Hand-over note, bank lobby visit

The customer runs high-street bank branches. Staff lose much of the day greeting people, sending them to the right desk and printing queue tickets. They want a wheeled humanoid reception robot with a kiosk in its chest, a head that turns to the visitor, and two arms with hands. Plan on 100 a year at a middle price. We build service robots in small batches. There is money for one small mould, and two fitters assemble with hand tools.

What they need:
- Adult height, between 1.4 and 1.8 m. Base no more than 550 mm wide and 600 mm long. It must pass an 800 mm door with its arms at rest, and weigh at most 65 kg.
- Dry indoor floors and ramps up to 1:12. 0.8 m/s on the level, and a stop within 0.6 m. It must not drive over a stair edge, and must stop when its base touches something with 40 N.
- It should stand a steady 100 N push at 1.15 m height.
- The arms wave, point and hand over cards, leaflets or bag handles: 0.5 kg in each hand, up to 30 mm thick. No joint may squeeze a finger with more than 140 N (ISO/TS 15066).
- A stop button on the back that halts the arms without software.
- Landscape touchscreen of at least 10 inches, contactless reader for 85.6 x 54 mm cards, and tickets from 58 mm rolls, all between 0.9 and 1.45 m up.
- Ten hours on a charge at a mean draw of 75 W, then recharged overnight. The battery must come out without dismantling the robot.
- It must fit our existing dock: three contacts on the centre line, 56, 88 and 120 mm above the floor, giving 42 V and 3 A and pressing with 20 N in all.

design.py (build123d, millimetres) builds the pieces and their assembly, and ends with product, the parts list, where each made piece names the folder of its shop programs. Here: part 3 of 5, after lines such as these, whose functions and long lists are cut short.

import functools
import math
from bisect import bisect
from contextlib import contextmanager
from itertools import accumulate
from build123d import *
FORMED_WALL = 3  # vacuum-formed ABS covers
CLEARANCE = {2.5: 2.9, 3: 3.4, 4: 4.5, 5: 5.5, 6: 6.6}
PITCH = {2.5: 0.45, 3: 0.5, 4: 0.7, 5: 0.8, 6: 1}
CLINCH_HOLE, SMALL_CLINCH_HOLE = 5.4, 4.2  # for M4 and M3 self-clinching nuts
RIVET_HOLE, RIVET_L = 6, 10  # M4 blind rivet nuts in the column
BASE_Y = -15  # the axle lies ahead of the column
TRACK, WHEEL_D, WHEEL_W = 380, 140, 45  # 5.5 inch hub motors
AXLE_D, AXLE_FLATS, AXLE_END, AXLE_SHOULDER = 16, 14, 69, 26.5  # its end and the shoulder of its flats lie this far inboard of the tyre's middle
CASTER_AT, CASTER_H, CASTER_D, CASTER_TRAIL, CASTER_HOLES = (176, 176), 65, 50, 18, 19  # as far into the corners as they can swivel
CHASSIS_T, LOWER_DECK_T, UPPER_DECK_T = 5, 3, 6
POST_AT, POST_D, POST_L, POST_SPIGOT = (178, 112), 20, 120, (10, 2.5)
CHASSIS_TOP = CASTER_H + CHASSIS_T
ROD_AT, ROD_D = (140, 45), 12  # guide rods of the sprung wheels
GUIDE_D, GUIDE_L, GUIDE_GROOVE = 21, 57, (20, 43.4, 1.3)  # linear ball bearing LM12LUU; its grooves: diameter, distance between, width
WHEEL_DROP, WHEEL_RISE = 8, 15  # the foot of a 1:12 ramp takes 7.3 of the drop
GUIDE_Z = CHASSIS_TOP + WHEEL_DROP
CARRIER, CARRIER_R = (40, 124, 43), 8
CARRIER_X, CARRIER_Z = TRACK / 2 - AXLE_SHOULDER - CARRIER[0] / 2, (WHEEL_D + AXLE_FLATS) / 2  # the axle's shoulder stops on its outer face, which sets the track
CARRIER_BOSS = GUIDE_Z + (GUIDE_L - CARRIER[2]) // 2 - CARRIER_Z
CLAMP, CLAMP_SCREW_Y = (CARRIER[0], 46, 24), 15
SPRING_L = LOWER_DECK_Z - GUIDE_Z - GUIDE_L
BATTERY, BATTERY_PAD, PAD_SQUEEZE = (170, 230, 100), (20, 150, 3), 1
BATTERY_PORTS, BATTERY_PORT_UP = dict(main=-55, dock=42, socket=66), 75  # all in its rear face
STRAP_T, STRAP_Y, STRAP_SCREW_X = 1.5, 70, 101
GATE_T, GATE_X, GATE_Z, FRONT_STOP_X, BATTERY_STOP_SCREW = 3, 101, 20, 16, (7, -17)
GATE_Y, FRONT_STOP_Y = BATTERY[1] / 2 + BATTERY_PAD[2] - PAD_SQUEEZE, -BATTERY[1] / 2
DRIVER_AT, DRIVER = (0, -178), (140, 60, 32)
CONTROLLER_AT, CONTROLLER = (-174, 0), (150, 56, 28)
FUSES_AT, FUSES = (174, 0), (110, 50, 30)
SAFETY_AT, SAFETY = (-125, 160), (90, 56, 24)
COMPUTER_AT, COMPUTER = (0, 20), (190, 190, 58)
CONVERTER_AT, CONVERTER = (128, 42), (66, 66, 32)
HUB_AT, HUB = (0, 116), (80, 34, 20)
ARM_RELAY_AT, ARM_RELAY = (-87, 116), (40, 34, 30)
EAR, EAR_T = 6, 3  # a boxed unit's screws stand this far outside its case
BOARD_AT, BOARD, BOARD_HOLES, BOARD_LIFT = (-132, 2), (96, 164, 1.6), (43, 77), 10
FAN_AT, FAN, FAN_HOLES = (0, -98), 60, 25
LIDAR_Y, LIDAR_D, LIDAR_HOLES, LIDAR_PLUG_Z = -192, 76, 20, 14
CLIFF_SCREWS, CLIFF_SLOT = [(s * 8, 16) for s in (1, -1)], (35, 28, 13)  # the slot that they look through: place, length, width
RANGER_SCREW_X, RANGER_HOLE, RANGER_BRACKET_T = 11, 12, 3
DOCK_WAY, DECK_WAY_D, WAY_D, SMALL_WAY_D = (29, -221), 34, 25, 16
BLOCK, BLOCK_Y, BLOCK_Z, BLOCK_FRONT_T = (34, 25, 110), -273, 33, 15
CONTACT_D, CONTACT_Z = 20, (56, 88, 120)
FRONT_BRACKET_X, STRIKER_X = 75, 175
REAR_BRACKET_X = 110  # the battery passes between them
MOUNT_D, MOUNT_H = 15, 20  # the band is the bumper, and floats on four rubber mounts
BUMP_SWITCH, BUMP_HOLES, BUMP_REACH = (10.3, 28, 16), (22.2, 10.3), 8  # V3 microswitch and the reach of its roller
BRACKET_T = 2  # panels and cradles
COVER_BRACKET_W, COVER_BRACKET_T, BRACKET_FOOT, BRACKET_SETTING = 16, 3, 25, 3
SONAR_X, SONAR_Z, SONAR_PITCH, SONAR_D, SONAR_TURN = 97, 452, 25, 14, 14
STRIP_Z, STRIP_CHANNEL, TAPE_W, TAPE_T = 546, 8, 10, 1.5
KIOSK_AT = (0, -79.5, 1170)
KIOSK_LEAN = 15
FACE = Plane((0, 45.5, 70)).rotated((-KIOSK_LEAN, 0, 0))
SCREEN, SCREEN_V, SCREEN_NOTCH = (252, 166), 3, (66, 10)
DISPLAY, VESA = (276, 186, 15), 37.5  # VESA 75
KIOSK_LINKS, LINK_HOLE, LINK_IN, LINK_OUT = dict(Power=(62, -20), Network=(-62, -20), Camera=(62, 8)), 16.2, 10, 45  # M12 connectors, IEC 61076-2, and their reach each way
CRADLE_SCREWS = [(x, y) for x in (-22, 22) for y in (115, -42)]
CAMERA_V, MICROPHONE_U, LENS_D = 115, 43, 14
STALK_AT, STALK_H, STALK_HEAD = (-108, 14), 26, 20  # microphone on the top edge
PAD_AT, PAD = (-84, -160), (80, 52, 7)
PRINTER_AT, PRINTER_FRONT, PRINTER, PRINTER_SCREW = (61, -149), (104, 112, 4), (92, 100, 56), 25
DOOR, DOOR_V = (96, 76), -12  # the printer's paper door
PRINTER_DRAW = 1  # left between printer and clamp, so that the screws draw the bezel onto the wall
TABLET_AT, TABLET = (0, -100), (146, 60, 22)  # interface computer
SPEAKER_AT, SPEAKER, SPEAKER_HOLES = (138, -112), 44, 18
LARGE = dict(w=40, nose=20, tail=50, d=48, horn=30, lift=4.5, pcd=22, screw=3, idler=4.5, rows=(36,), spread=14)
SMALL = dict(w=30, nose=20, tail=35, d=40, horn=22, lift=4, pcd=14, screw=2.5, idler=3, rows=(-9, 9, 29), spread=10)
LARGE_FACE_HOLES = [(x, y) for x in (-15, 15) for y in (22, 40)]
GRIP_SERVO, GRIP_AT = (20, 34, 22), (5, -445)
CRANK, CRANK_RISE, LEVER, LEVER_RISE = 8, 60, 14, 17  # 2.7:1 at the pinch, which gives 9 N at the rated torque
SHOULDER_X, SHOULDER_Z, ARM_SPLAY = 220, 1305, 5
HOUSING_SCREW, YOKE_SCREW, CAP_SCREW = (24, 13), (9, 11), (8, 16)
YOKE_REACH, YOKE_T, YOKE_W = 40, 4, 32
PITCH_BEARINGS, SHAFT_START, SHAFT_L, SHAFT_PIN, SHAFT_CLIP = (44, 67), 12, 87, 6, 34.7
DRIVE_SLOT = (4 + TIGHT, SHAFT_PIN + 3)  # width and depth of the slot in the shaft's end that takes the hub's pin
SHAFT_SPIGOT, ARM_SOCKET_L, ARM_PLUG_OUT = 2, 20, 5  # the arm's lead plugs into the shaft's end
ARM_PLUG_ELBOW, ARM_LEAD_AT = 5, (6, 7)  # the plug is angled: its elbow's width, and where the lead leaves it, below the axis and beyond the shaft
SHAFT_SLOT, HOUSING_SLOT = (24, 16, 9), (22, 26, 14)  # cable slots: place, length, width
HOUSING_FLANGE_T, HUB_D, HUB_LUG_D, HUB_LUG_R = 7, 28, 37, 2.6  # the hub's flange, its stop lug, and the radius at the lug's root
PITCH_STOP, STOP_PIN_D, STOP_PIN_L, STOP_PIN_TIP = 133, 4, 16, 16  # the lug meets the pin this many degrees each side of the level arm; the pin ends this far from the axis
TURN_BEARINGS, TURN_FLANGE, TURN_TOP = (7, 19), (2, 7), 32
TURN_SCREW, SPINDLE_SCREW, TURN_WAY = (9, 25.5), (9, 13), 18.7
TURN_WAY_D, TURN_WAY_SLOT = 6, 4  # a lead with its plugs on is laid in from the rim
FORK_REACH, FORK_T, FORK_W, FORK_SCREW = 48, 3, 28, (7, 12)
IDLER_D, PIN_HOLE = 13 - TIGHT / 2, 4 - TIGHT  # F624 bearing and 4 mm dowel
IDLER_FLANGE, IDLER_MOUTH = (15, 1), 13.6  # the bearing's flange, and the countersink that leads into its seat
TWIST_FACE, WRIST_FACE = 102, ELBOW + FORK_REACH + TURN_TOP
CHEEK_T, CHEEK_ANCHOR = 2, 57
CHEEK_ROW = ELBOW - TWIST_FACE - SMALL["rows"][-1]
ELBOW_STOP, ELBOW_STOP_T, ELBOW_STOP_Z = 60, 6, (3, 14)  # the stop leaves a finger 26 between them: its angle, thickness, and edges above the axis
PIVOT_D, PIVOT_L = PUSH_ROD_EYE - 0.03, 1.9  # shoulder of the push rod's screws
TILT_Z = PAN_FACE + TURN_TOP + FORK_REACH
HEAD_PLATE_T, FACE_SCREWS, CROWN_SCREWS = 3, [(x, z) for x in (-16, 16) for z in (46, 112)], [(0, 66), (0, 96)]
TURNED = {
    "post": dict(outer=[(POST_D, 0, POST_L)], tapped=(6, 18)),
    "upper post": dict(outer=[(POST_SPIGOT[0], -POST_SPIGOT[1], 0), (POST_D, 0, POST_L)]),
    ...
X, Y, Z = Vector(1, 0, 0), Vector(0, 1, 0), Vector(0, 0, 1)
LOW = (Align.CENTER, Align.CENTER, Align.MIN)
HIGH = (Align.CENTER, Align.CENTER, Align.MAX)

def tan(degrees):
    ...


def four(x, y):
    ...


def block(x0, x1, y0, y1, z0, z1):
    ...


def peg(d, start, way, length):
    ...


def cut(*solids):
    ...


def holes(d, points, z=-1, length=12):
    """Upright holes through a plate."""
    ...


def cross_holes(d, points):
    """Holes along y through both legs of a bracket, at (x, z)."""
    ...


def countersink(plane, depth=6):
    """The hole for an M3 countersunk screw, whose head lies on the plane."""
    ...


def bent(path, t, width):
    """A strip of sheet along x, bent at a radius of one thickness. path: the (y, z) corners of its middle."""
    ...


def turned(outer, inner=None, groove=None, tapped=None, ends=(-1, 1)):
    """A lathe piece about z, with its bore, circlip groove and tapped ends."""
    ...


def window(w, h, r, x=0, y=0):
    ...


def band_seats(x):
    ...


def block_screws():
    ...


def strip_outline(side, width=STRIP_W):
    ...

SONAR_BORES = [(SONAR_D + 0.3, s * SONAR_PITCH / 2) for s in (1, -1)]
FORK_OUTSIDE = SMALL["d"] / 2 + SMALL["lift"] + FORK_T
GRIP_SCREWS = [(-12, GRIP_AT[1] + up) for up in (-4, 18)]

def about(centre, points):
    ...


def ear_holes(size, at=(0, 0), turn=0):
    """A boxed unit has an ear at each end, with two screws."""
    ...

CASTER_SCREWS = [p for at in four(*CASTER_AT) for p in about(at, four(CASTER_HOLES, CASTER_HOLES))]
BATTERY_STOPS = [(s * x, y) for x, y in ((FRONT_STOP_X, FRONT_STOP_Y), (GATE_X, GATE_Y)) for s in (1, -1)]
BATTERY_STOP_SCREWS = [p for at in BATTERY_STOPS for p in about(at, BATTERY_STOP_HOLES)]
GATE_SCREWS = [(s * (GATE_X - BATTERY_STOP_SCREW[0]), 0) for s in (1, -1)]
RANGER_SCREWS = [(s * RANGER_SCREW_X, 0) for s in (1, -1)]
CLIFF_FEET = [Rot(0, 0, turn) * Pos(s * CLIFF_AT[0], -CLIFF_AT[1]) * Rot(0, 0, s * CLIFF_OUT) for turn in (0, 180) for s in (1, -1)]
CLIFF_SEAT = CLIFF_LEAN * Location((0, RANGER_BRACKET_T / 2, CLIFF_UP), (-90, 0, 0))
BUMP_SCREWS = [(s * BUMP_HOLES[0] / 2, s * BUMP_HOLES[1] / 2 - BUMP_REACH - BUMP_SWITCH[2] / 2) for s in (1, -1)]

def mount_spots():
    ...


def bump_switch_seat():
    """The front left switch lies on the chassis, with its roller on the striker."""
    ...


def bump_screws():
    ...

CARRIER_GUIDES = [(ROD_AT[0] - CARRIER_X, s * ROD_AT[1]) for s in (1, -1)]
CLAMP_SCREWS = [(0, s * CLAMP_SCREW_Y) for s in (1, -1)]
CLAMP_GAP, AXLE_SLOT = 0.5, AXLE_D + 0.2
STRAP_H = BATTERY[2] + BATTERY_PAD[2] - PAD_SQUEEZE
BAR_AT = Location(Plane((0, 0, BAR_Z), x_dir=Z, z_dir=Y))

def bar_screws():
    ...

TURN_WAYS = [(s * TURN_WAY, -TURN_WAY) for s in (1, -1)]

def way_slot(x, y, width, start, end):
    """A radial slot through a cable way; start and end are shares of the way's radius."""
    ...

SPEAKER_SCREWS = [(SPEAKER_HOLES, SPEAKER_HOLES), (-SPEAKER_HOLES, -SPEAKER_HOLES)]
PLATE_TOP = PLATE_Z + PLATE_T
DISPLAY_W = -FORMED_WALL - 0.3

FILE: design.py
VESA_SCREWS = about((0, SCREEN_V), four(VESA, VESA))


def make_display_cradle():
    """Its lower leg stands square to the face, so that a driver passes along it to the display's screws."""
    middle = DISPLAY_W - DISPLAY[2] - 1
    top, bottom = (FACE.from_local_coords((0, SCREEN_V + s * (VESA + 16), middle)) for s in (1, -1))
    feet, heel = [y for _, y in CRADLE_SCREWS], bottom.Y - (bottom.Z - PLATE_TOP - 1) * tan(KIOSK_LEAN)
    with BuildPart() as cradle:
        add(bent([(max(feet) + 8, PLATE_TOP + 1), (top.Y, PLATE_TOP + 1), (top.Y, top.Z), (bottom.Y, bottom.Z), (heel, PLATE_TOP + 1), (min(feet) - 8, PLATE_TOP + 1)], BRACKET_T, 100))
        holes(CLINCH_HOLE, CRADLE_SCREWS, length=8)
        cut(*(FACE * peg(CLEARANCE[4], (u, v, middle - 2), Z, 4) for u, v in VESA_SCREWS))
    return cradle.part


def make_printer_clamp():
    leg, back = PRINTER[0] / 2 + 3, -PRINTER[2] - PRINTER_DRAW - BRACKET_T / 2
    with BuildPart() as clamp:
        add(bent([(-leg, -FORMED_WALL), (-leg, back), (leg, back), (leg, -FORMED_WALL)], BRACKET_T, 30))
        holes(CLEARANCE[3], [(0, s * PRINTER_SCREW) for s in (1, -1)], back - 2)
    return clamp.part


# ---------------------------------------------------------------- joints of arms and neck: all


def horn_holes(servo):
    return four(*[servo["pcd"] / 2 * math.sqrt(0.5)] * 2)


def slot_cutter(z, length, width):
    """A slot along a turned piece, on its +y side."""
    with BuildSketch(Plane.XZ) as sketch:
        with Locations((0, z)):
            SlotOverall(length, width, rotation=90)
    return Solid.extrude(sketch.sketch.face(), Y * 40)


def make_pitch_housing():
    with BuildPart() as housing:
        add(turned(**TURNED["pitch housing"]))
        holes(CLEARANCE[4], four(*HOUSING_SCREW[::-1]), 0, HOUSING_FLANGE_T)
        cut(slot_cutter(*HOUSING_SLOT), peg(PIN_HOLE, (0, 0, HOUSING_FLANGE_T / 2), -Y, 40))
    return housing.part


def make_pitch_shaft():
    """Its slotted end slides over the hub's pin: the servo gives it torque, and takes no thrust from it."""
    with BuildPart() as shaft:
        add(turned(**TURNED["pitch shaft"]))
        holes(4, four(*YOKE_SCREW[::-1]), SHAFT_L - 5, 5)
        cut(block(-15, 15, -DRIVE_SLOT[0] / 2, DRIVE_SLOT[0] / 2, 0, DRIVE_SLOT[1]))
        cut(slot_cutter(*SHAFT_SLOT))
    return shaft.part


HUB_PIN = SHAFT_START + SHAFT_PIN - LARGE["lift"]


def hub_outline():
    """A disc with a lug on its +y side, whose flanks lie flat on the stop pin."""
    flank = math.radians(180 - PITCH_STOP)
    apex, reach = STOP_PIN_D / 2 / math.sin(flank), HUB_LUG_D
    with BuildSketch() as sketch:
        Polygon((0, apex), *((s * reach * math.sin(flank), apex + reach * math.cos(flank)) for s in (1, -1)), align=None)
        Circle(HUB_LUG_D / 2 + 1, mode=Mode.INTERSECT)
        Circle(HUB_D / 2)
        fillet([v for v in sketch.vertices() if v.Y > apex and Vector(v).length < HUB_LUG_D / 2], HUB_LUG_R)
    return sketch.sketch


def make_pitch_hub():
    """Its lug stops an arm that falls or is turned without power, before the lead winds up on the shaft. It goes on with the lug down, on the side of the shaft's cable slot."""
    with BuildPart() as hub:
        add(turned(**TURNED["pitch hub"]))
        extrude(hub_outline(), 25, both=True, mode=Mode.INTERSECT)
        holes(CLEARANCE[3], horn_holes(LARGE), 0, 4)
        cut(peg(PIN_HOLE, (-15, 0, HUB_PIN), X, 30))
    return hub.part


def servo_fork(servo, reach, t, width):
    """A U over a servo: its horn is screwed to the -y cheek, the idler bearing is pressed into the other from outside."""
    cheek = servo["d"] / 2 + servo["lift"] + t / 2
    with BuildPart() as fork:
        add(bent([(-cheek, reach + width), (-cheek, t / 2), (cheek, t / 2), (cheek, reach + width)], t, width + 2))
        with BuildSketch(Plane.XZ):
            SlotCenterToCenter(2 * reach, width, rotation=90)
        extrude(amount=50, both=True, mode=Mode.INTERSECT)
        cut(peg(IDLER_D, (0, 0, reach), Y, 50), *(peg(CLEARANCE[servo["screw"]], (x, 0, reach + z), -Y, 50) for x, z in horn_holes(servo)))
        cut(Solid.make_cone(IDLER_MOUTH / 2, IDLER_MOUTH / 2 - 1, 1, Plane((0, cheek + t / 2, reach), z_dir=-Y)))
    return fork.part


def make_shoulder_yoke():
    with BuildPart() as yoke:
        add(servo_fork(LARGE, YOKE_REACH, YOKE_T, YOKE_W))
        holes(16.2, [(0, 0)])
        holes(CLEARANCE[4], four(*YOKE_SCREW))
        cross_holes(3, [(s * CAP_SCREW[0], CAP_SCREW[1]) for s in (1, -1)])
    return yoke.part


def make_fork():
    with BuildPart() as fork:
        add(servo_fork(SMALL, FORK_REACH, FORK_T, FORK_W))
        holes(CLEARANCE[3], four(*SPINDLE_SCREW))
        cross_holes(3, [(s * FORK_SCREW[0], FORK_SCREW[1]) for s in (1, -1)])
    return fork.part


ELBOW_STOP_SCREWS = [Plane((s * SMALL["spread"], -SMALL["w"] / 2 - ELBOW_STOP_T, SMALL["rows"][1]), z_dir=-Y) for s in (1, -1)]


def make_elbow_stop():
    """A bar on the front of the elbow servo. The fork's cheeks meet its ends before the covers can close on a finger."""
    front, gap = -SMALL["w"] / 2, SMALL["d"] / 2 + SMALL["lift"] - 1
    with BuildPart() as stop:
        add(block(-FORK_OUTSIDE, FORK_OUTSIDE, front - ELBOW_STOP_T, front, *ELBOW_STOP_Z))
        cut(*(Rot(-ELBOW_STOP, 0, 0) * block(s * gap, s * 40, -FORK_W / 2, FORK_W / 2, -40, 0) for s in (1, -1)))
        cut(*(countersink(hole, ELBOW_STOP_T + 1) for hole in ELBOW_STOP_SCREWS))
    return stop.part


UPPER_LINK_Z = TURN_TOP - TWIST_FACE


def make_upper_link():
    """It takes the roll servo by its sides and carries the twist spindle."""
    leg, row = LARGE["w"] / 2 + 1, -UPPER_LINK_Z - LARGE["rows"][0]
    with BuildPart() as link:
        add(bent([(-leg, row + 6), (-leg, 1), (leg, 1), (leg, row + 6)], CHEEK_T, 38))
        holes(CLEARANCE[3], four(*SPINDLE_SCREW))
        cross_holes(CLEARANCE[3], [(s * LARGE["spread"], row) for s in (1, -1)])
        cross_holes(14, [(0, 13)])
    return link.part


def make_turn_housing():
    with BuildPart() as housing:
        add(turned(**TURNED["turn housing"]))
        holes(3, four(*TURN_SCREW) + four(*TURN_SCREW[::-1]), TURN_FLANGE[0], 5)
        holes(TURN_WAY_D, TURN_WAYS, TURN_FLANGE[0], 5)
        for x, y in TURN_WAYS:
            extrude(Pos(0, 0, TURN_FLANGE[0]) * way_slot(x, y, TURN_WAY_SLOT, 1, 1.3), 5, mode=Mode.SUBTRACT)
    return housing.part


def make_turn_spindle():
    with BuildPart() as spindle:
        add(turned(**TURNED["turn spindle"]))
        holes(CLEARANCE[2.5], horn_holes(SMALL), SMALL["lift"], 4)
        holes(3, four(*SPINDLE_SCREW), TURN_TOP - 5, 5)
    return spindle.part


CHEEK_SCREWS = [(SMALL["rows"][0], -SMALL["d"] / 2 + SMALL["spread"]), (SMALL["rows"][1], -SMALL["d"] / 2 - SMALL["spread"])]
LINK_SCREWS = [(y, CHEEK_SCREWS[0][1]) for y, _ in CHEEK_SCREWS]  # the row below these takes the limb's cover


def cheek(length):
    """An angle: its foot under a turn housing, its leg down the side of the servo."""
    leg = (SMALL["w"] + CHEEK_T) / 2
    with BuildPart() as part:
        add(bent([(leg, -length), (leg, CHEEK_T / 2), (TURN_SCREW[1] + 5, CHEEK_T / 2)], CHEEK_T, SMALL["w"]))
        holes(CLEARANCE[3], [(s * TURN_SCREW[0], TURN_SCREW[1]) for s in (1, -1)])
        cross_holes(CLEARANCE[3], [(s * x, z) for x, z in CHEEK_SCREWS for s in (1, -1)])
    return part.part


def make_link_cheek():
    with BuildPart() as part:
        add(cheek(CHEEK_ROW + 6))
        cross_holes(CLEARANCE[3], [(s * SMALL["spread"], -CHEEK_ROW) for s in (1, -1)])
        cross_holes(SMALL_CLINCH_HOLE, [(0, -CHEEK_ANCHOR)])
    return part.part


def make_neck_cheek():
    return cheek(SMALL["d"] - 3)


HEAD_PLATE_SCREWS = [(s * SMALL["spread"], z) for z in SMALL["rows"][1:] for s in (1, -1)]


def make_head_plate():
    with BuildPart() as plate:
        with BuildSketch():
            with Locations((0, 62)):
                RectangleRounded(46, 118, 7)
        extrude(amount=HEAD_PLATE_T)
        holes(CLEARANCE[3], HEAD_PLATE_SCREWS + FACE_SCREWS)
        holes(3, CROWN_SCREWS)
    return plate.part


def make_power_board():
    with BuildPart() as board:
        with BuildSketch():
            RectangleRounded(*BOARD[:2], 3)
        extrude(amount=BOARD[2])
        holes(3.2, four(*BOARD_HOLES))
    return board.part

# ---------------------------------------------------------------- bought units


def tapped(d, start, way, depth):
    start = Vector(start)
    return {"male": False, "d": d, "pitch": PITCH[d], "from": list(start), "to": list(start + way * depth)}


def thread_bores(threads):
    return [peg(t["d"], t["from"], way := Vector(t["to"]) - Vector(t["from"]), way.length) for t in threads]


def servo_threads(servo):
    sides = [tapped(3, (s * servo["w"] / 2, y, -servo["d"] / 2 + k * servo["spread"]), -X * s, 6) for s in (1, -1) for y in servo["rows"] for k in (1, -1)]
    faces = [tapped(3, (x, y, z), Z * s, 5) for x, y in LARGE_FACE_HOLES for z, s in ((0, -1), (-servo["d"], 1))]
    return [*sides, *(faces if servo is LARGE else []), tapped(4, (0, 0, -servo["d"] - servo["idler"]), Z, 7)]


def horn_threads(servo):
    return [tapped(servo["screw"], (x, y, servo["lift"]), -Z, servo["lift"] - 0.3) for x, y in horn_holes(servo)]


def servo_case(servo):
    """Motor, gears, driver and output encoder; it has two bus sockets in its tail and two in its back."""
    with BuildPart() as case:
        with BuildSketch():
            with Locations((0, (servo["tail"] - servo["nose"]) / 2)):
                RectangleRounded(servo["w"], servo["nose"] + servo["tail"], 4)
        extrude(amount=-servo["d"])
        add(peg(6.5, (0, 0, -servo["d"]), -Z, servo["idler"]))
        cut(peg(12.1, (0, 0, 0), -Z, 8.3), *thread_bores(servo_threads(servo)))
        for s in (1, -1):
            cut(block(s * 1.5, s * 9.5, servo["tail"] - 4, servo["tail"], 7 - servo["d"], 13 - servo["d"]), block(s * 1.5, s * 9.5, 17, 23, -servo["d"], 4 - servo["d"]))
    return case.part

def servo_horn(servo):
    with BuildPart() as horn:
        add([peg(servo["horn"], (0, 0, 0.3), Z, servo["lift"] - 0.3), peg(12, (0, 0, -8), Z, 8.5)])
        cut(peg(8, (0, 0, servo["lift"]), -Z, 2), *thread_bores(horn_threads(servo)))
    return horn.part


def make_large_servo():
    return servo_case(LARGE)


def make_large_horn():
    return servo_horn(LARGE)


def make_small_servo():
    return servo_case(SMALL)


def make_small_horn():
    return servo_horn(SMALL)


GRIP_FACE_Y = -1
GRIP_THREADS = [tapped(2.5, (s * GRIP_SERVO[0] / 2, z - GRIP_AT[1], y - GRIP_FACE_Y), -X * s, 4) for y, z in GRIP_SCREWS for s in (1, -1)]


def make_grip_servo():
    w, length, d = GRIP_SERVO
    with BuildPart() as case:
        with BuildSketch():
            with Locations((0, (length - w) / 2)):
                RectangleRounded(w, length, 3)
        extrude(amount=-d)
        cut(peg(6.1, (0, 0, 0), -Z, 5.3), block(-4, 4, length - w / 2 - 3, length, -10, -5), *thread_bores(GRIP_THREADS))
    return case.part


def make_grip_crank():
    with BuildPart() as crank:
        with BuildSketch(Plane.XY.offset(1)):
            Circle(5)
            with Locations((0, CRANK / 2)):
                SlotCenterToCenter(CRANK, 6.5, rotation=90)
        extrude(amount=3)
        add(peg(6, (0, 0, -5), Z, 6.5))
        holes(2.5, [(0, CRANK)])
    return crank.part


CRANK_THREADS = [tapped(2.5, (0, CRANK, 4), -Z, 3)]
PIVOT_THREADS = [{**tapped(2.5, (0, 0, 0), -Z, 3), "male": True}]


def make_pivot_screw():
    """A shoulder screw; its shoulder stands on z = 0."""
    with BuildPart() as pivot:
        add([peg(2.5, (0, 0, 0), -Z, 3), peg(PIVOT_D, (0, 0, 0), Z, PIVOT_L), peg(5.5, (0, 0, PIVOT_L), Z, 1.5)])
    return pivot.part


def make_hub_motor_stator():
    """The axle, with its flats, and the stator on it."""
    with BuildPart() as stator:
        add([peg(AXLE_D, (0, 0, -AXLE_END), Z, AXLE_END + 16), peg(96, (0, 0, -13), Z, 26)])
        cut(*(block(-10, 10, s * AXLE_FLATS / 2, s * 10, -AXLE_END, -AXLE_SHOULDER) for s in (1, -1)), peg(8, (0, 0, -AXLE_END), Z, 6))
    return stator.part


def make_hub_motor_wheel():
    with BuildPart() as wheel:
        Cylinder(WHEEL_D / 2, WHEEL_W)
        fillet(wheel.edges().filter_by(GeomType.CIRCLE), 9)
        cut(*(peg(108, (0, 0, s * WHEEL_W / 2), -Z * s, 2.5) for s in (1, -1)))
        cut(peg(98, (0, 0, -13.3), Z, 26.6), peg(AXLE_D + 0.1, (0, 0, -30), Z, 46.3))
    return wheel.part


def make_caster_plate():
    with BuildPart() as plate:
        with BuildSketch():
            RectangleRounded(50, 50, 5)
        extrude(amount=-3)
        Cylinder(18, 7, align=HIGH)
        holes(CLEARANCE[5], four(CASTER_HOLES, CASTER_HOLES), -5)
        holes(10.1, [(0, 0)], -7, 6)
    return plate.part


CASTER_AXLE = Vector(0, CASTER_TRAIL, CASTER_D / 2 - CASTER_H)


def make_caster_fork():
    with BuildPart() as fork:
        add([peg(36, (0, 0, -7.1), -Z, 5), peg(10, (0, 0, -1.3), -Z, 7), peg(6, CASTER_AXLE - X * 13, X, 26)])
        for x in (-13, 11):
            with BuildSketch(Plane.YZ.offset(x)):
                Polygon((-12, -10), (CASTER_TRAIL - 6, CASTER_AXLE.Z - 6), (CASTER_TRAIL + 7, CASTER_AXLE.Z - 6), (CASTER_TRAIL + 7, CASTER_AXLE.Z + 6), (12, -10), align=None)
            extrude(amount=2)
    return fork.part


def make_caster_wheel():
    with BuildPart() as wheel:
        Cylinder(CASTER_D / 2, 21.4)
        fillet(wheel.edges().filter_by(GeomType.CIRCLE), 4)
        holes(6.1, [(0, 0)], -12, 24)
    return wheel.part


def tube(outside, inside, length):
    with BuildPart() as part:
        Cylinder(outside / 2, length, align=LOW)
        Cylinder(inside / 2, length, align=LOW, mode=Mode.SUBTRACT)
    return part.part


ROD_THREADS = [tapped(6, (0, 0, z), way, TURNED["guide rod"]["tapped"][1]) for z, way in ((0, Z), (POST_L, -Z))]


def make_guide_rod():
    return turned(**TURNED["guide rod"])


def make_linear_bearing():  # its ball tracks are left off
    d, between, width = GUIDE_GROOVE
    with BuildPart() as bearing:
        add(tube(GUIDE_D - 0.01, ROD_D + 0.03, GUIDE_L))
        cut(*(Pos(0, 0, (GUIDE_L + s * (between + width) - width) / 2) * tube(GUIDE_D + 1, d, width) for s in (1, -1)))
    return bearing.part


def make_bump_sleeve():
    """It centres the spring, and ends the wheel's rise."""
    return tube(17, ROD_D + 0.4, SPRING_L - WHEEL_RISE)


MOUNT_THREADS = [tapped(4, (0, 0, z), way, 6) for z, way in ((0, Z), (MOUNT_H, -Z))]


def make_bumper_mount():
    with BuildPart() as mount:
        Cylinder(MOUNT_D / 2, MOUNT_H, align=LOW)
        cut(*thread_bores(MOUNT_THREADS))
    return mount.part


def make_bump_switch():
    """Its roller touches z = 0."""
    t, length, h = BUMP_SWITCH
    with BuildPart() as switch:
        with BuildSketch(Plane.YZ):
            with Locations((0, -BUMP_REACH - h / 2)):
                RectangleRounded(length, h, 2.5)
            with Locations(BUMP_SCREWS):
                Circle(1.6, mode=Mode.SUBTRACT)
        extrude(amount=t / 2, both=True)
        with BuildSketch(Plane.YZ):
            Polygon((-11, -BUMP_REACH - 1), (-8, -BUMP_REACH - 1), (9, -4.5), (9, -3.7), align=None)
            with Locations((9, -2.4)):
                Circle(2.4)
        extrude(amount=2.2, both=True)
    return switch.part


RANGER_THREADS = [tapped(3, (x, y, 0), Z, 7) for x, y in RANGER_SCREWS]


def make_floor_sensor():
    """It looks along -z, through the wall that it is screwed to; two bus sockets lie in its back."""
    with BuildPart() as sensor:
        extrude(window(30, 16, 2), 12)
        add(peg(9, (0, 0, 0), -Z, 1.5))
        cut(*thread_bores(RANGER_THREADS), *(block(s * 1, s * 8, -3, 3, 8, 12) for s in (1, -1)))
    return sensor.part


def make_battery():
    rear = BATTERY[1] / 2
    with BuildPart() as pack:
        Box(*BATTERY, align=LOW)
        fillet(pack.edges(), 4)
        with BuildSketch(Plane.XY.offset(45)):  # handle
            with Locations((0, rear)):
                RectangleRounded(100, 64, 12)
                RectangleRounded(84, 48, 6, mode=Mode.SUBTRACT)
        extrude(amount=12)
        cut(*(block(x - 9, x + 9, rear - 6, rear, BATTERY_PORT_UP - 5, BATTERY_PORT_UP + 5) for x in BATTERY_PORTS.values()))
    return pack.part


def boxed_unit(size, fins, sockets, tops=()):
    """A case with a mounting ear at each end, cooling fins on top, sockets (x, side) in its front and back, and sockets (x, y) in its top."""
    w, d, h = size
    with BuildPart() as unit:
        with BuildSketch():
            RectangleRounded(w + 4 * EAR, d, 4)
        extrude(amount=EAR_T)
        Box(w, d - 2, h, align=LOW)
        if fins:
            cut(*(block(x - 2.5, x + 2.5, -d, d, h - 7, h) for k in range(fins) for x in [(k - (fins - 1) / 2) * (w - 4) / fins]))
        cut(*(block(x - 5, x + 5, side * (d / 2 - 5), side * d, 8, 16) for x, side in sockets), *(block(x - 5, x + 5, y - 4, y + 4, h - 5, h) for x, y in tops))
        holes(CLEARANCE[4], ear_holes(size))
    return unit.part


def make_wheel_driver():
    return boxed_unit(DRIVER, 12, [(x, 1) for x in (-58, -40, -20, 0, 58)])


def socket_row(names, pitch, y=0):
    return {name: ((k - (len(names) - 1) / 2) * pitch, y) for k, name in enumerate(names)}


TOP_SOCKETS = {
    "Base controller": {**socket_row(("wheels", "dock", "look ahead", "supply", "computer", "bumper", "cliffs"), 20, -12), **socket_row(("board", "sonars", "dock eye", "lights", "charge socket", "rear sonars", "safety"), 20, 12)},
    "Fuse block": socket_row(("controller", "safety", "computer", "fan", "kiosk", "supply"), 17),
    "Safety relay": socket_row(("controller", "arms", "button", "coils", "wheels", "supply", "reset"), 12),
    "Arm relay": dict(coil=(-12, 0), converter=(10, -8), hub=(10, 8)),
}


def make_base_controller():
    return boxed_unit(CONTROLLER, 0, [], TOP_SOCKETS["Base controller"].values())


def make_fuse_block():
    return boxed_unit(FUSES, 0, [], TOP_SOCKETS["Fuse block"].values())


def make_safety_relay():
    return boxed_unit(SAFETY, 0, [], TOP_SOCKETS["Safety relay"].values())


def make_arm_relay():
    return boxed_unit(ARM_RELAY, 0, [], TOP_SOCKETS["Arm relay"].values())


def make_navigation_computer():
    return boxed_unit(COMPUTER, 16, [(0, -1), *((x, 1) for x in (-70, -50, -30, 40, 70))])


def make_converter():
    return boxed_unit(CONVERTER, 6, [(x, 1) for x in (-24, 24)])


def make_bus_hub():
    return boxed_unit(HUB, 0, [(-30, 1), (30, 1), *((x, -1) for x in (-16, 0, 16))])


def make_interface_computer():
    return boxed_unit(TABLET, 12, [*((x, 1) for x in (-64, -52, -36, 0, 36, 52, 64)), *((x, -1) for x in (-52, -28, 28, 52))])


def make_fan():
    with BuildPart() as fan:
        with BuildSketch():
            RectangleRounded(FAN, FAN, 5)
            Circle(FAN / 2 - 2, mode=Mode.SUBTRACT)
            Circle(12)
            with PolarLocations(20, 7):
                Rectangle(18, 3, rotation=20)
        extrude(amount=15)
        holes(CLEARANCE[4], four(FAN_HOLES, FAN_HOLES), length=20)
    return fan.part


LIDAR_THREADS = [tapped(3, (x, y, 0), Z, 7) for x, y in four(LIDAR_HOLES, LIDAR_HOLES)]


def make_lidar():
    with BuildPart() as lidar:
        Cylinder(LIDAR_D / 2, 19, align=LOW)
        Cylinder(LIDAR_D / 2 - 3, 41, align=LOW)
        fillet(lidar.edges().sort_by(Axis.Z)[-1], 5)
        cut(*thread_bores(LIDAR_THREADS), block(-5, 5, LIDAR_D / 2 - 4, LIDAR_D, LIDAR_PLUG_Z - 3, LIDAR_PLUG_Z + 3))
    return lidar.part


def make_sonar():
    with BuildPart() as sonar:
        add([block(-23, 23, -10, 10, -12, -6), *(peg(SONAR_D, (x, 0, -6), Z, 5.5) for _, x in SONAR_BORES)])
    return sonar.part


def make_dock_eye():
    with BuildPart() as eye:
        add([block(-9, 9, -7, 7, -12, -6), peg(10, (0, 0, -6), Z, 5.5)])
    return eye.part


def make_camera():
    """It stands on the inside of a 3 mm wall, with its lens through it."""
    with BuildPart() as camera:
        add([block(-11, 11, -7.5, 7.5, -11, -3.1), peg(LENS_D, (0, 0, -4), Z, 4.6)])
        cut(Solid.make_cone(3, 5, 1).translate((0, 0, -0.4)))
    return camera.part


def make_brow_camera():
    with BuildPart() as camera:
        add([block(-11, 11, -8, 8, -11, -3.1), peg(LENS_D + 2, (0, 0, -4), Z, 16.5)])
        cut(Solid.make_cone(3, 6, 1.5).translate((0, 0, 11)))
    return camera.part


def make_microphone():
    with BuildPart() as microphone:
        add([block(-9, 9, -7.5, 7.5, -9, -3.1), peg(LENS_D - 1, (0, 0, -4), Z, 3.7)])
        holes(1.5, [(0, 0)], -2)
    return microphone.part


def make_stalk_microphone():
    with BuildPart() as microphone:
        add([peg(6, (0, 0, -FORMED_WALL - 2), Z, FORMED_WALL + 2), peg(8, (0, 0, 0), Z, 1.5), peg(3, (0, 0, 0), Z, STALK_H)])
        with Locations((0, 0, STALK_H)):
            Sphere(STALK_HEAD / 2)
    return microphone.part


def make_card_reader():
    with BuildPart() as reader:
        extrude(Pos(0, 0, -4) * window(*PAD), 4.4)
        add(block(-PAD[0] / 2 - 5, PAD[0] / 2 + 5, -PAD[1] / 2 - 5, PAD[1] / 2 + 5, -15, -3.1))
    return reader.part


DISPLAY_THREADS = [tapped(4, (u, v, DISPLAY_W - DISPLAY[2]), Z, 8) for u, v in VESA_SCREWS]
ACTIVE_AREA, PANE_ROOM = (-124, 124, -77, 79), 1.2


def make_display():
    with BuildPart() as display:
        extrude(Pos(0, 0, DISPLAY_W) * window(*DISPLAY[:2], 6, 0, SCREEN_V + 5), -DISPLAY[2])
        cut(block(*(edge + PANE_ROOM * way for edge, way in zip(ACTIVE_AREA, (-1, 1, -1, 1))), DISPLAY_W - 3, 0), *thread_bores(DISPLAY_THREADS))
    return display.part


def make_touch_panel():
    return block(*ACTIVE_AREA, DISPLAY_W - 3, DISPLAY_W)


PRINTER_THREADS = [tapped(3, (s * PRINTER_SCREW, 0, -PRINTER[2]), Z, 8) for s in (1, -1)]


def make_printer():
    """A panel printer: bezel, bulging paper door with its seam and latch, ticket slot, lamp and feed key."""
    with BuildPart() as printer:
        extrude(window(*PRINTER_FRONT[:2], 4), PRINTER_FRONT[2])
        fillet(printer.edges().group_by(Axis.Z)[-1], 2)
        extrude(window(*PRINTER[:2], 4), -PRINTER[2])
        with BuildSketch(Plane.XY.offset(PRINTER_FRONT[2])):
            with Locations((0, DOOR_V)):
                RectangleRounded(DOOR[0] + 2, DOOR[1] + 2, 2)
                RectangleRounded(*DOOR, 1, mode=Mode.SUBTRACT)
        extrude(amount=-1, mode=Mode.SUBTRACT)
        with BuildSketch(Plane.YZ):
            with BuildLine():
                ThreePointArc((-36, 3), (-6, 14), (24, 3))
                Line((24, 3), (-36, 3))
            make_face()
        extrude(amount=DOOR[0] / 2, both=True)
        cut(block(38, DOOR[0] / 2, -13, -1, 9, 15))
        for u, w in ((-12, 16), (24, 20)):
            extrude(window(w, 8, 3, u, 44), 5.2)
        cut(block(-32, 32, 27, 30, -4, 6), *thread_bores(PRINTER_THREADS))
    return printer.part


def make_speaker():
    with BuildPart() as speaker:
        extrude(window(SPEAKER, SPEAKER, 4), 2)
        add([Solid.make_cone(19, 11, 12), peg(22, (0, 0, 11), Z, 8)])
        cut(Solid.make_cone(17, 6, 6))
        holes(CLEARANCE[3], SPEAKER_SCREWS)
    return speaker.part


PANEL_THREAD = {"d": 22, "pitch": 1, "from": [0, 0, 0], "to": [0, 0, -12]}


def panel_device(head):
    """A 22 mm panel device; its collar lies on z = 0. head: the (r, z) corners above it."""
    with BuildPart() as device:
        with BuildSketch(Plane.XZ):
            Polygon((0, -30), (9.5, -30), (9.5, -12), (11, -12), (11, 0), *head, align=None)
        revolve(axis=Axis.Z)
    return device.part


def make_stop_button():
    return panel_device([(15, 0), (15, 12), (9, 13), (9, 18), (20, 19), (20, 25), (15, 29), (0, 31)])


def make_main_switch():
    return panel_device([(13.5, 0), (13.5, 3), (10, 4), (9, 4), (9, 6), (0, 6.5)])


def make_panel_socket():
    return panel_device([(13.5, 0), (13.5, 3), (10, 3), (10, 8), (7.5, 8), (7.5, -4), (0, -4)])


def panel_nut(thread, flats):
    with BuildPart() as nut:
        with BuildSketch():
            RegularPolygon(flats / 2, 6, major_radius=False)
            Circle(thread / 2, mode=Mode.SUBTRACT)
        extrude(amount=-4)
    return nut.part


LINK_THREAD = {"d": 16, "pitch": 1.5, "from": [0, 0, 0], "to": [0, 0, -LINK_IN]}
COUPLING = {"d": 12, "pitch": 1, "from": [0, 0, 10], "to": [0, 0, 3]}


def make_link_socket():  # its key and contacts are left off
    with BuildPart() as socket:
        with BuildSketch(Plane.XZ):
            Polygon((0, -LINK_IN), (8, -LINK_IN), (8, 0), (9.5, 0), (9.5, 3), (7.5, 3), (7.5, 10), (6, 10), (6, 1), (0, 1), align=None)
        revolve(axis=Axis.Z)
    return socket.part


def make_link_plug():
    with BuildPart() as plug_:
        with BuildSketch(Plane.XZ):
            Polygon((0, 3), (5.5, 3), (6, 3.5), (6, 10), (7.5, 10), (7.5, 21), (6.5, 22), (6.5, 34), (4, LINK_OUT), (0, LINK_OUT), align=None)
        revolve(axis=Axis.Z)
    return plug_.part


def make_arm_socket():  # its key and contacts are left off
    """Its ribbed body is pressed into the pitch shaft, up to its rim at z = 0."""
    with BuildPart() as socket:
        add([peg(11.05, (0, 0, 0), -Z, ARM_SOCKET_L), peg(13, (0, 0, 0), Z, 1)])
        cut(peg(7, (0, 0, 1), -Z, 13))
    return socket.part


def make_arm_plug():
    """Its elbow runs in the sleeve's slot, and turns the lead down the arm, clear of the roll servo's corners."""
    half, (down, out) = ARM_PLUG_ELBOW / 2, ARM_LEAD_AT
    with BuildPart() as plug_:
        add(block(-half, half, -half, down, out - half, out + half))
        fillet(plug_.edges().filter_by(Axis.Y), 1)
        add([peg(7.03, (0, 0, 1), -Z, 12), peg(10, (0, 0, 1), Z, ARM_PLUG_OUT - 1)])
        chamfer(plug_.edges().sort_by(Axis.Z)[0], 0.5)
    return plug_.part


def make_spacer():
    return tube(6, 3.2, BOARD_LIFT)


def make_contact_lug():
    with BuildPart() as lug:
        with BuildSketch():
            Circle(6.5)
            Circle(2.15, mode=Mode.SUBTRACT)
        extrude(amount=1)
        add(block(4.5, 6.5, -2, 2, 0, 9))
    return lug.part


def heat_set_insert(thread, length):
    with BuildPart() as insert:
        Cylinder((thread + 1) / 2, length, align=HIGH)
        holes(thread, [(0, 0)], -length, length)
    return insert.part


def clinch_nut(thread, shank, outside, height):
    with BuildPart() as nut:
        add([peg(outside, (0, 0, 0), Z, height), peg(shank, (0, 0, 0), -Z, 0.9)])
        holes(thread, [(0, 0)])
    return nut.part


RIVET_THREADS = [tapped(4, (0, 0, -4), -Z, RIVET_L - 4)]


def make_rivet_nut():  # its flush rim and the bulge behind the wall are left off
    with BuildPart() as nut:
        Cylinder(RIVET_HOLE / 2, RIVET_L, align=HIGH)
        cut(peg(CLEARANCE[4], (0, 0, 0), -Z, 4), *thread_bores(RIVET_THREADS))
    return nut.part


def make_battery_pad():
    with BuildPart() as pad:
        Box(*BATTERY_PAD, align=HIGH)
    return pad.part


def make_light_tape():
    with BuildPart() as tape:
        extrude(strip_outline(1, TAPE_W), TAPE_T / 2, both=True)
    return tape.part


def grommet(hole, t, wall=2):
    """A push-in grommet with a tapered nose, for a hole in a wall that lies from z = 0 to t."""
    r = hole / 2
    with BuildPart() as ring:
        with BuildSketch(Plane.XZ):
            Polygon((r - wall, -1.5), (r - 0.3, -1.5), (r + 0.6, 0), (r, 0), (r, t), (r + wall, t), (r + wall, t + 1.5), (r - wall, t + 1.5), align=None)
        revolve(axis=Axis.Z)
    return ring.part


def slit(ring):
    """A bush that opens round a finished lead."""
    with BuildPart() as bush:
        add(ring)
        cut(block(-0.15, 0.15, 0, 10, -2, 12))
    return bush.part


def make_lamp():
    with BuildPart() as lamp:
        Cylinder(2.5, 8.6, align=LOW)
        fillet(lamp.edges().sort_by(Axis.Z)[-1], 2.4)
        Cylinder(2.9, 1, align=LOW)
        Box(3, 0.5, 4, align=HIGH)
    return lamp.part


def dowel(length):
    with BuildPart() as pin:
        Cylinder(2, length, align=LOW)
        chamfer(pin.edges().filter_by(GeomType.CIRCLE), 0.4)
    return pin.part


def circlip(groove, outside):
    with BuildPart() as clip:
        with BuildSketch():
            Circle(outside / 2)
            with Locations([(s * 3.4, -groove / 2 - 1.8) for s in (1, -1)]):
                Circle(2.3)
                Circle(1, mode=Mode.SUBTRACT)
            Circle(groove / 2, mode=Mode.SUBTRACT)
            Rectangle(2.6, 20, align=(Align.CENTER, Align.MAX), mode=Mode.SUBTRACT)
        extrude(amount=1.2)
    return clip.part


BEARINGS = {"6804": (20, 32, 7), "6805": (25, 37, 7), "624": (4, 13, 5)}


def bearing_ring(number, outer):
    bore, outside, width = BEARINGS[number]
    race = bore + 0.32 * (outside - bore)
    with BuildPart() as ring:
        add(tube(outside, race + 0.6, width) if outer else tube(race, bore, width))
        if outer:  # its shields lie below the faces
            cut(*(peg(outside - 0.28 * (outside - bore), (0, 0, z), way, 0.5) for z, way in ((0, Z), (width, -Z))))
    return ring.part


def make_idler_outer_ring():
    d, t = IDLER_FLANGE
    _, outside, width = BEARINGS["624"]
    with BuildPart() as ring:
        add([bearing_ring("624", True), Pos(0, 0, width - t) * tube(d, outside - 1, t)])
    return ring.part


def bearing_spacer(number, heights):
    bore, _, width = BEARINGS[number]
    return tube(bore + 3, bore + 0.1, heights[1] - heights[0] - width)


SCREW_HEADS = {  # diameter and height by thread
    "ISO4762": {2.5: (4.5, 2.5), 3: (5.5, 3), 4: (7, 4), 5: (8.5, 5), 6: (10, 6)},
    "ISO7380": {3: (5.7, 1.65), 4: (7.6, 2.2), 5: (9.5, 2.75)},
    "TAPPING": {2.2: (4.2, 1.8), 2.9: (5.5, 2.4)},
}


def screw(name):
    """A standard screw by its name, such as ISO4762 M4x12."""
    kind, size = name.split()
    d, length = map(float, size.lstrip("M").split("x"))
    if kind == "ISO10642":
        head = [(d / 2, -0.62 * d), (1.12 * d, 0), (0, 0)]
    else:
        w, h = SCREW_HEADS[kind][d]
        head = [(d / 2, 0), (w / 2, 0), *{"ISO4762": [(w / 2, 0.9 * h), (0.45 * w, h)], "ISO7380": [(w / 2, 0.15 * h), (0.4 * w, 0.65 * h), (0.25 * w, h)], "TAPPING": [(w / 2, 0.55 * h), (0.33 * w, h)]}[kind], (0, h)]
    with BuildPart() as part:
        with BuildSketch(Plane.XZ):
            Polygon((0, -length), (0.38 * d, -length), (d / 2, 0.12 * d - length), *head, align=None)
        revolve(axis=Axis.Z)
        with BuildSketch(Plane.XY.offset(head[-1][1])):
            RegularPolygon(0.33 * d, 6, major_radius=False)
        extrude(amount=-0.4 * d, mode=Mode.SUBTRACT)
    return part.part

# ---------------------------------------------------------------- putting it together

SCREW_NAMES = {"ISO4762": "Cap screw", "ISO7380": "Button screw", "ISO10642": "Sunk screw", "TAPPING": "Tapping screw"}
SIDES = {1: "left", -1: "right"}
BASE = Pos(0, BASE_Y, 0)
HALVES = [Location(), Rot(0, 0, 180)]
FLIP = Rot(180, 0, 0)
KIOSK = Location(Plane(KIOSK_AT, x_dir=X, z_dir=-Y))
ON_FACE = KIOSK * Location(FACE)
ARM = Location((SHOULDER_X, 0, SHOULDER_Z), (0, -ARM_SPLAY, 0))
HEAD = Pos(0, 0, TILT_Z)


def frame(origin, z, y):
    return Location(Plane(origin, x_dir=y.cross(z), z_dir=z))


def facing(point, way):
    return Location(Plane(point, z_dir=way))


def spots(place, points, z=0):
    return [place * Pos(x, y, z) for x, y in points]


def turned_by(place, way):
    return (place * Pos(way)).position - place.position


class Robot:
    """Where each copy goes, on which body, and in which order. With side -1, what is given for the left is mirrored."""

    def __init__(self):
        self.places, self.bodies, self.steps, self.side = {}, {"base": []}, [[]], 1
        self.joins, self.joints, self.drives, self.stops, self.springs, self.loops, self.tools, self.wheels, self.cables, self.screws = [], [], [], [], [], [], [], [], [], {}

    def point(self, v):
        return [round(self.side * v.X, 4), round(v.Y, 4), round(v.Z, 4)]

    def place(self, piece, body, at):
        if self.side < 0:
            plane = Plane(at)
            at = Location(Plane(self.point(plane.origin), x_dir=(plane.x_dir.X, -plane.x_dir.Y, -plane.x_dir.Z), z_dir=(-plane.z_dir.X, plane.z_dir.Y, plane.z_dir.Z)))
        self.places.setdefault(piece, []).append(at)
        name = f"{piece}-{len(self.places[piece])}"
        self.bodies.setdefault(body, []).append(name)
        return name

    def step(self, names, way, travel):
        self.steps[-1].append({"put": list(names), "from": self.point(way), "travel": travel})
        return names

    def put(self, piece, body, at, way=Z, travel=60, **joins):
        """One copy; it comes from way, in its own axes. A keyword names a join and the copy that it is joined to."""
        name = self.step([self.place(piece, body, at)], turned_by(at, way), travel)[0]
        self.joins += [[name, other, kind] for kind, other in joins.items()]
        return name

    def unit(self, parts, at, way=Z, travel=60):
        """The parts of one bought unit: (piece, body) or (piece, body, place on the unit)."""
        return self.step([self.place(piece, body, at * on[0] if on else at) for piece, body, *on in parts], turned_by(at, way), travel)

    def screw(self, standard, body, places):
        """Machine screws go in with medium threadlocker, except those of covers"""
        kind, size = standard.split()
        piece, ways = f"{SCREW_NAMES[kind]} {size}", {}
        self.screws[piece] = standard
        for at in places:
            ways.setdefault(tuple(round(v, 4) for v in turned_by(at, Z)), []).append(self.place(piece, body, at))
        for way, names in ways.items():
            self.step(names, Vector(way), float(size.split("x")[1]) + 4)

    def clinch(self, sheet, places):
        for at in places:
            self.put("Clinch nut", "base", at, Z, 10, press=sheet)

    def grommet(self, hole, t, places):
        for at in places:
            self.put(f"Grommet {hole}x{t}", "base", at, Z, 15)

    @contextmanager
    def aside(self, name, way, travel):
        """What is built on the bench first, and then comes from way."""
        self.steps.append([])
        yield
        steps = self.steps.pop()
        self.steps[-1].append({"group": name, "steps": steps})
        self.step(["@" + name], way, travel)

    def joint(self, name, on, moves, at, axis=Z, kind="hinge", **more):
        way = turned_by(at, axis) * (self.side if kind == "hinge" else 1)
        self.joints.append({"name": name, "type": kind, "on": on, "moves": moves, "at": self.point(at.position), "axis": self.point(way), **more})

    def drive(self, joint, by, rated, peak, speed):
        self.drives.append({"joint": joint, "by": list(by), "rated": rated, "peak": peak, "speed": speed, "brake": False})

    def bearing(self, kind, at, inner_body, outer_body, housing, way):
        """Only the outer ring is pressed."""
        _, outer = self.unit([(f"{kind} bearing inner ring", inner_body), (f"{kind} bearing outer ring", outer_body)], at, way)
        self.joins.append([outer, housing, "press"])

    def bearing_pair(self, kind, at, heights, number, inner_body, outer_body, housing):
        """One from each end of the housing, with a spacer between their inner rings."""
        self.bearing(kind, at * Pos(0, 0, heights[0]), inner_body, outer_body, housing, -Z)
        self.put(f"{kind} spacer", inner_body, at * Pos(0, 0, heights[0] + BEARINGS[number][2]))
        self.bearing(kind, at * Pos(0, 0, heights[1]), inner_body, outer_body, housing, Z)

    def copies(self, piece, shape):
        return [at * shape for at in self.places[piece]]


def fit_wheel(r):
    """A hub motor, pushed home to its shoulder, is clamped under a carrier, which two springs press down along their rods. The rods' screws are tightened last, so that the carrier sets their spacing."""
    side = SIDES[r.side]
    carrier, wheel = f"{side} carrier", f"{side} wheel"
    seat, hub = BASE * Pos(CARRIER_X, 0, CARRIER_Z), BASE * frame((TRACK / 2, 0, WHEEL_D / 2), X, Z)
    guides_at = spots(seat, CARRIER_GUIDES, GUIDE_Z - CARRIER_Z)
    with r.aside(f"{side} drive", Z, 120):
        r.put("Wheel carrier", carrier, seat * HALVES[r.side < 0])
        guides = [r.put("Linear bearing", carrier, at) for at in guides_at]
        for at, guide in zip(guides_at, guides):
            for end in (Location(), FLIP):
                r.put("Guide circlip", carrier, at * Pos(0, 0, GUIDE_L / 2) * end * Pos(0, 0, GUIDE_GROOVE[1] / 2) * Rot(0, 0, 90), Z, 25, snap=guide)
        motor = r.unit([("Hub motor stator", carrier), ("Hub motor wheel", wheel)], hub, Z, 60)
        r.put("Axle clamp", carrier, seat * Pos(0, 0, -CLAMP_GAP - CLAMP[2]), -Z)
        r.screw("ISO4762 M6x70", carrier, spots(seat, CLAMP_SCREWS, CARRIER_BOSS + CARRIER[2]))
    for at in guides_at:
        foot, top = at * Pos(0, 0, -WHEEL_DROP), at * Pos(0, 0, GUIDE_L)
        r.put("Guide rod", "base", foot, Z, 140)
        r.screw("ISO4762 M6x16", "base", [foot * Pos(0, 0, -CHASSIS_T) * FLIP])
        sleeve_ = r.put("Bump sleeve", carrier, top)
        r.springs.append({"copy": r.put("Wheel spring", "base", top), "from": ["base", r.point(top.position + Z * SPRING_L)], "to": [carrier, r.point(top.position)]})
    r.joint(f"{side} suspension", "base", carrier, seat, kind="slide", range=[-WHEEL_DROP, WHEEL_RISE])  # below 0 only over a dip in the floor
    r.stops += [{"joint": f"{side} suspension", "at": at, "between": pair} for at, pair in ((-WHEEL_DROP, [guides[0], "Chassis plate-1"]), (WHEEL_RISE, [sleeve_, "Lower deck-1"]))]
    r.joint(wheel, carrier, wheel, hub, Z * r.side)
    r.drive(wheel, motor, 5, 12, 820)
    r.wheels.append([wheel, motor[1]])


def fit_boxed(r, piece, place, size, at, turn=0):
    r.put(piece, "base", place * Pos(*at) * Rot(0, 0, turn))
    r.screw("ISO4762 M4x8", "base", spots(place, ear_holes(size, at, turn), EAR_T))


def fit_floor_sensor(r, bracket, foot, seat, screws, wall, standard):
    """The sensor goes onto its bracket first; that is screwed on through the wall."""
    with r.aside(f"floor sensor {len(r.places.get('Floor sensor', [])) + 1}", turned_by(foot, Z), 30):
        r.put(bracket, "base", foot)
        r.put("Floor sensor", "base", foot * seat, Z, 20)
        r.screw("ISO7380 M3x8", "base", [at * FLIP for at in spots(foot * seat, RANGER_SCREWS, -RANGER_BRACKET_T)])
    r.screw(standard, "base", [at * FLIP for at in spots(foot, screws, -wall)])


def fit_charging_block(r):
    with r.aside("charging block", -Y, 30):
        block_ = r.put("Charging block", "base", BASE)
        for at in block_screws():
            r.put("Insert", "base", BASE * at, Z, 15, press=block_)
        contacts = [BASE * frame((0, BLOCK_Y + 3, z), -Y, Z) for z in CONTACT_Z]
        for at in contacts:
            r.put("Charging contact", "base", at)
        for at in contacts:
            r.put("Contact lug", "base", at * Pos(0, 0, 3 - BLOCK_FRONT_T) * FLIP)
        r.screw("ISO4762 M4x8", "base", [at * Pos(0, 0, 2 - BLOCK_FRONT_T) * FLIP for at in contacts])
    r.screw("ISO7380 M3x8", "base", [BASE * at * Pos(0, 0, COVER_BRACKET_T) for at in block_screws()])


def fit_bumper(r):
    """A push of about 30 N on the band or the charging block shifts both on their mounts, and opens the switch behind the nearest striker."""
    mounts = spots(BASE, mount_spots(), CASTER_H - MOUNT_H)
    for at in mounts:
        r.put("Bumper mount", "base", at, -Z, 30)
    r.screw("ISO7380 M4x10", "base", spots(BASE, mount_spots(), CHASSIS_TOP))
    with r.aside("front brackets", -Y, 60):
        r.put("Block bar", "base", BASE * BAR_AT)
        for seat in band_seats(FRONT_BRACKET_X):
            r.put("Band bracket", "base", BASE * seat, -Y, 50)
        r.screw("ISO10642 M3x8", "base", [BASE * at for at in bar_screws()])
        fit_charging_block(r)
    for seat in band_seats(REAR_BRACKET_X):
        r.put("Band bracket", "base", BASE * HALVES[1] * seat, -Y, 50)
    r.screw("ISO7380 M4x8", "base", [at * Pos(0, 0, -COVER_BRACKET_T) * FLIP for at in mounts])
    for r.side in (-1, 1):
        for half in HALVES:
            r.put("Bump switch", "base", BASE * half * bump_switch_seat(), -X, 20)
    r.screw("ISO4762 M3x16", "base", spots(BASE, bump_screws(), CHASSIS_TOP + BUMP_SWITCH[0]))


def fit_battery(r):
    """To change it: take off the band's rear half (eight screws) and the gate (two), all from outside; unplug it, and draw it out by its handle."""
    top = BASE * Pos(0, 0, CHASSIS_TOP)
    r.put("Battery", "base", top, Y, 380)
    with r.aside("battery gate", Y, 150):
        gate = top * frame((0, GATE_Y, GATE_Z), Y, Z)
        r.put("Battery pad", "base", gate * Rot(0, 0, 90), -Z, 10, glue=r.put("Battery gate", "base", gate))
    r.screw("ISO4762 M4x8", "base", spots(gate, GATE_SCREWS, GATE_T))


def fit_chassis(r):
    top = BASE * Pos(0, 0, CHASSIS_TOP)
    under = BASE * Pos(0, 0, CASTER_H)
    r.put("Chassis plate", "base", under)
    r.grommet(SMALL_WAY_D, CHASSIS_T, spots(under, [DOCK_WAY]))
    for k, at in enumerate(spots(under, four(*CASTER_AT)), 1):
        fork, wheel, axle = f"caster {k} swivel", f"caster {k} wheel", frame(CASTER_AXLE, X, Z)
        parts = r.unit([("Caster plate", "base"), ("Caster fork", fork), ("Caster wheel", wheel, axle)], at, -Z)
        r.joint(fork, "base", fork, at * Pos(0, 0, -4))
        r.joint(wheel, fork, wheel, at * axle)
        r.wheels.append([wheel, parts[2]])
    r.screw("ISO7380 M5x8", "base", [at * FLIP for at in spots(under, CASTER_SCREWS, -3)])
    for foot in CLIFF_FEET:
        fit_floor_sensor(r, "Cliff bracket", top * foot, CLIFF_SEAT, CLIFF_SCREWS, CHASSIS_T, "ISO7380 M3x8")
    fit_bumper(r)
    for r.side in (-1, 1):
        fit_wheel(r)
    for at in spots(top, BATTERY_STOPS):
        r.put("Battery stop", "base", at)
    r.screw("ISO7380 M4x8", "base", spots(top, BATTERY_STOP_SCREWS, GATE_T))
    for s, end in ((1, "rear"), (-1, "front")):
        with r.aside(f"{end} strap", Z, 110):
            at = top * Pos(0, s * STRAP_Y) * Rot(0, 0, 90)
            r.put("Battery pad", "base", at * Pos(0, 0, STRAP_H), -Z, 110, glue=r.put("Battery strap", "base", at))
    r.screw("ISO7380 M5x8", "base", spots(top, four(STRAP_SCREW_X, STRAP_Y), STRAP_T))
    fit_boxed(r, "Wheel driver", top, DRIVER, DRIVER_AT)


def fit_panel_device(r, piece, at, t=BRACKET_T):
    r.put(piece, "base", at)
    r.put("Panel nut", "base", at * Pos(0, 0, -t), -Z, 40)
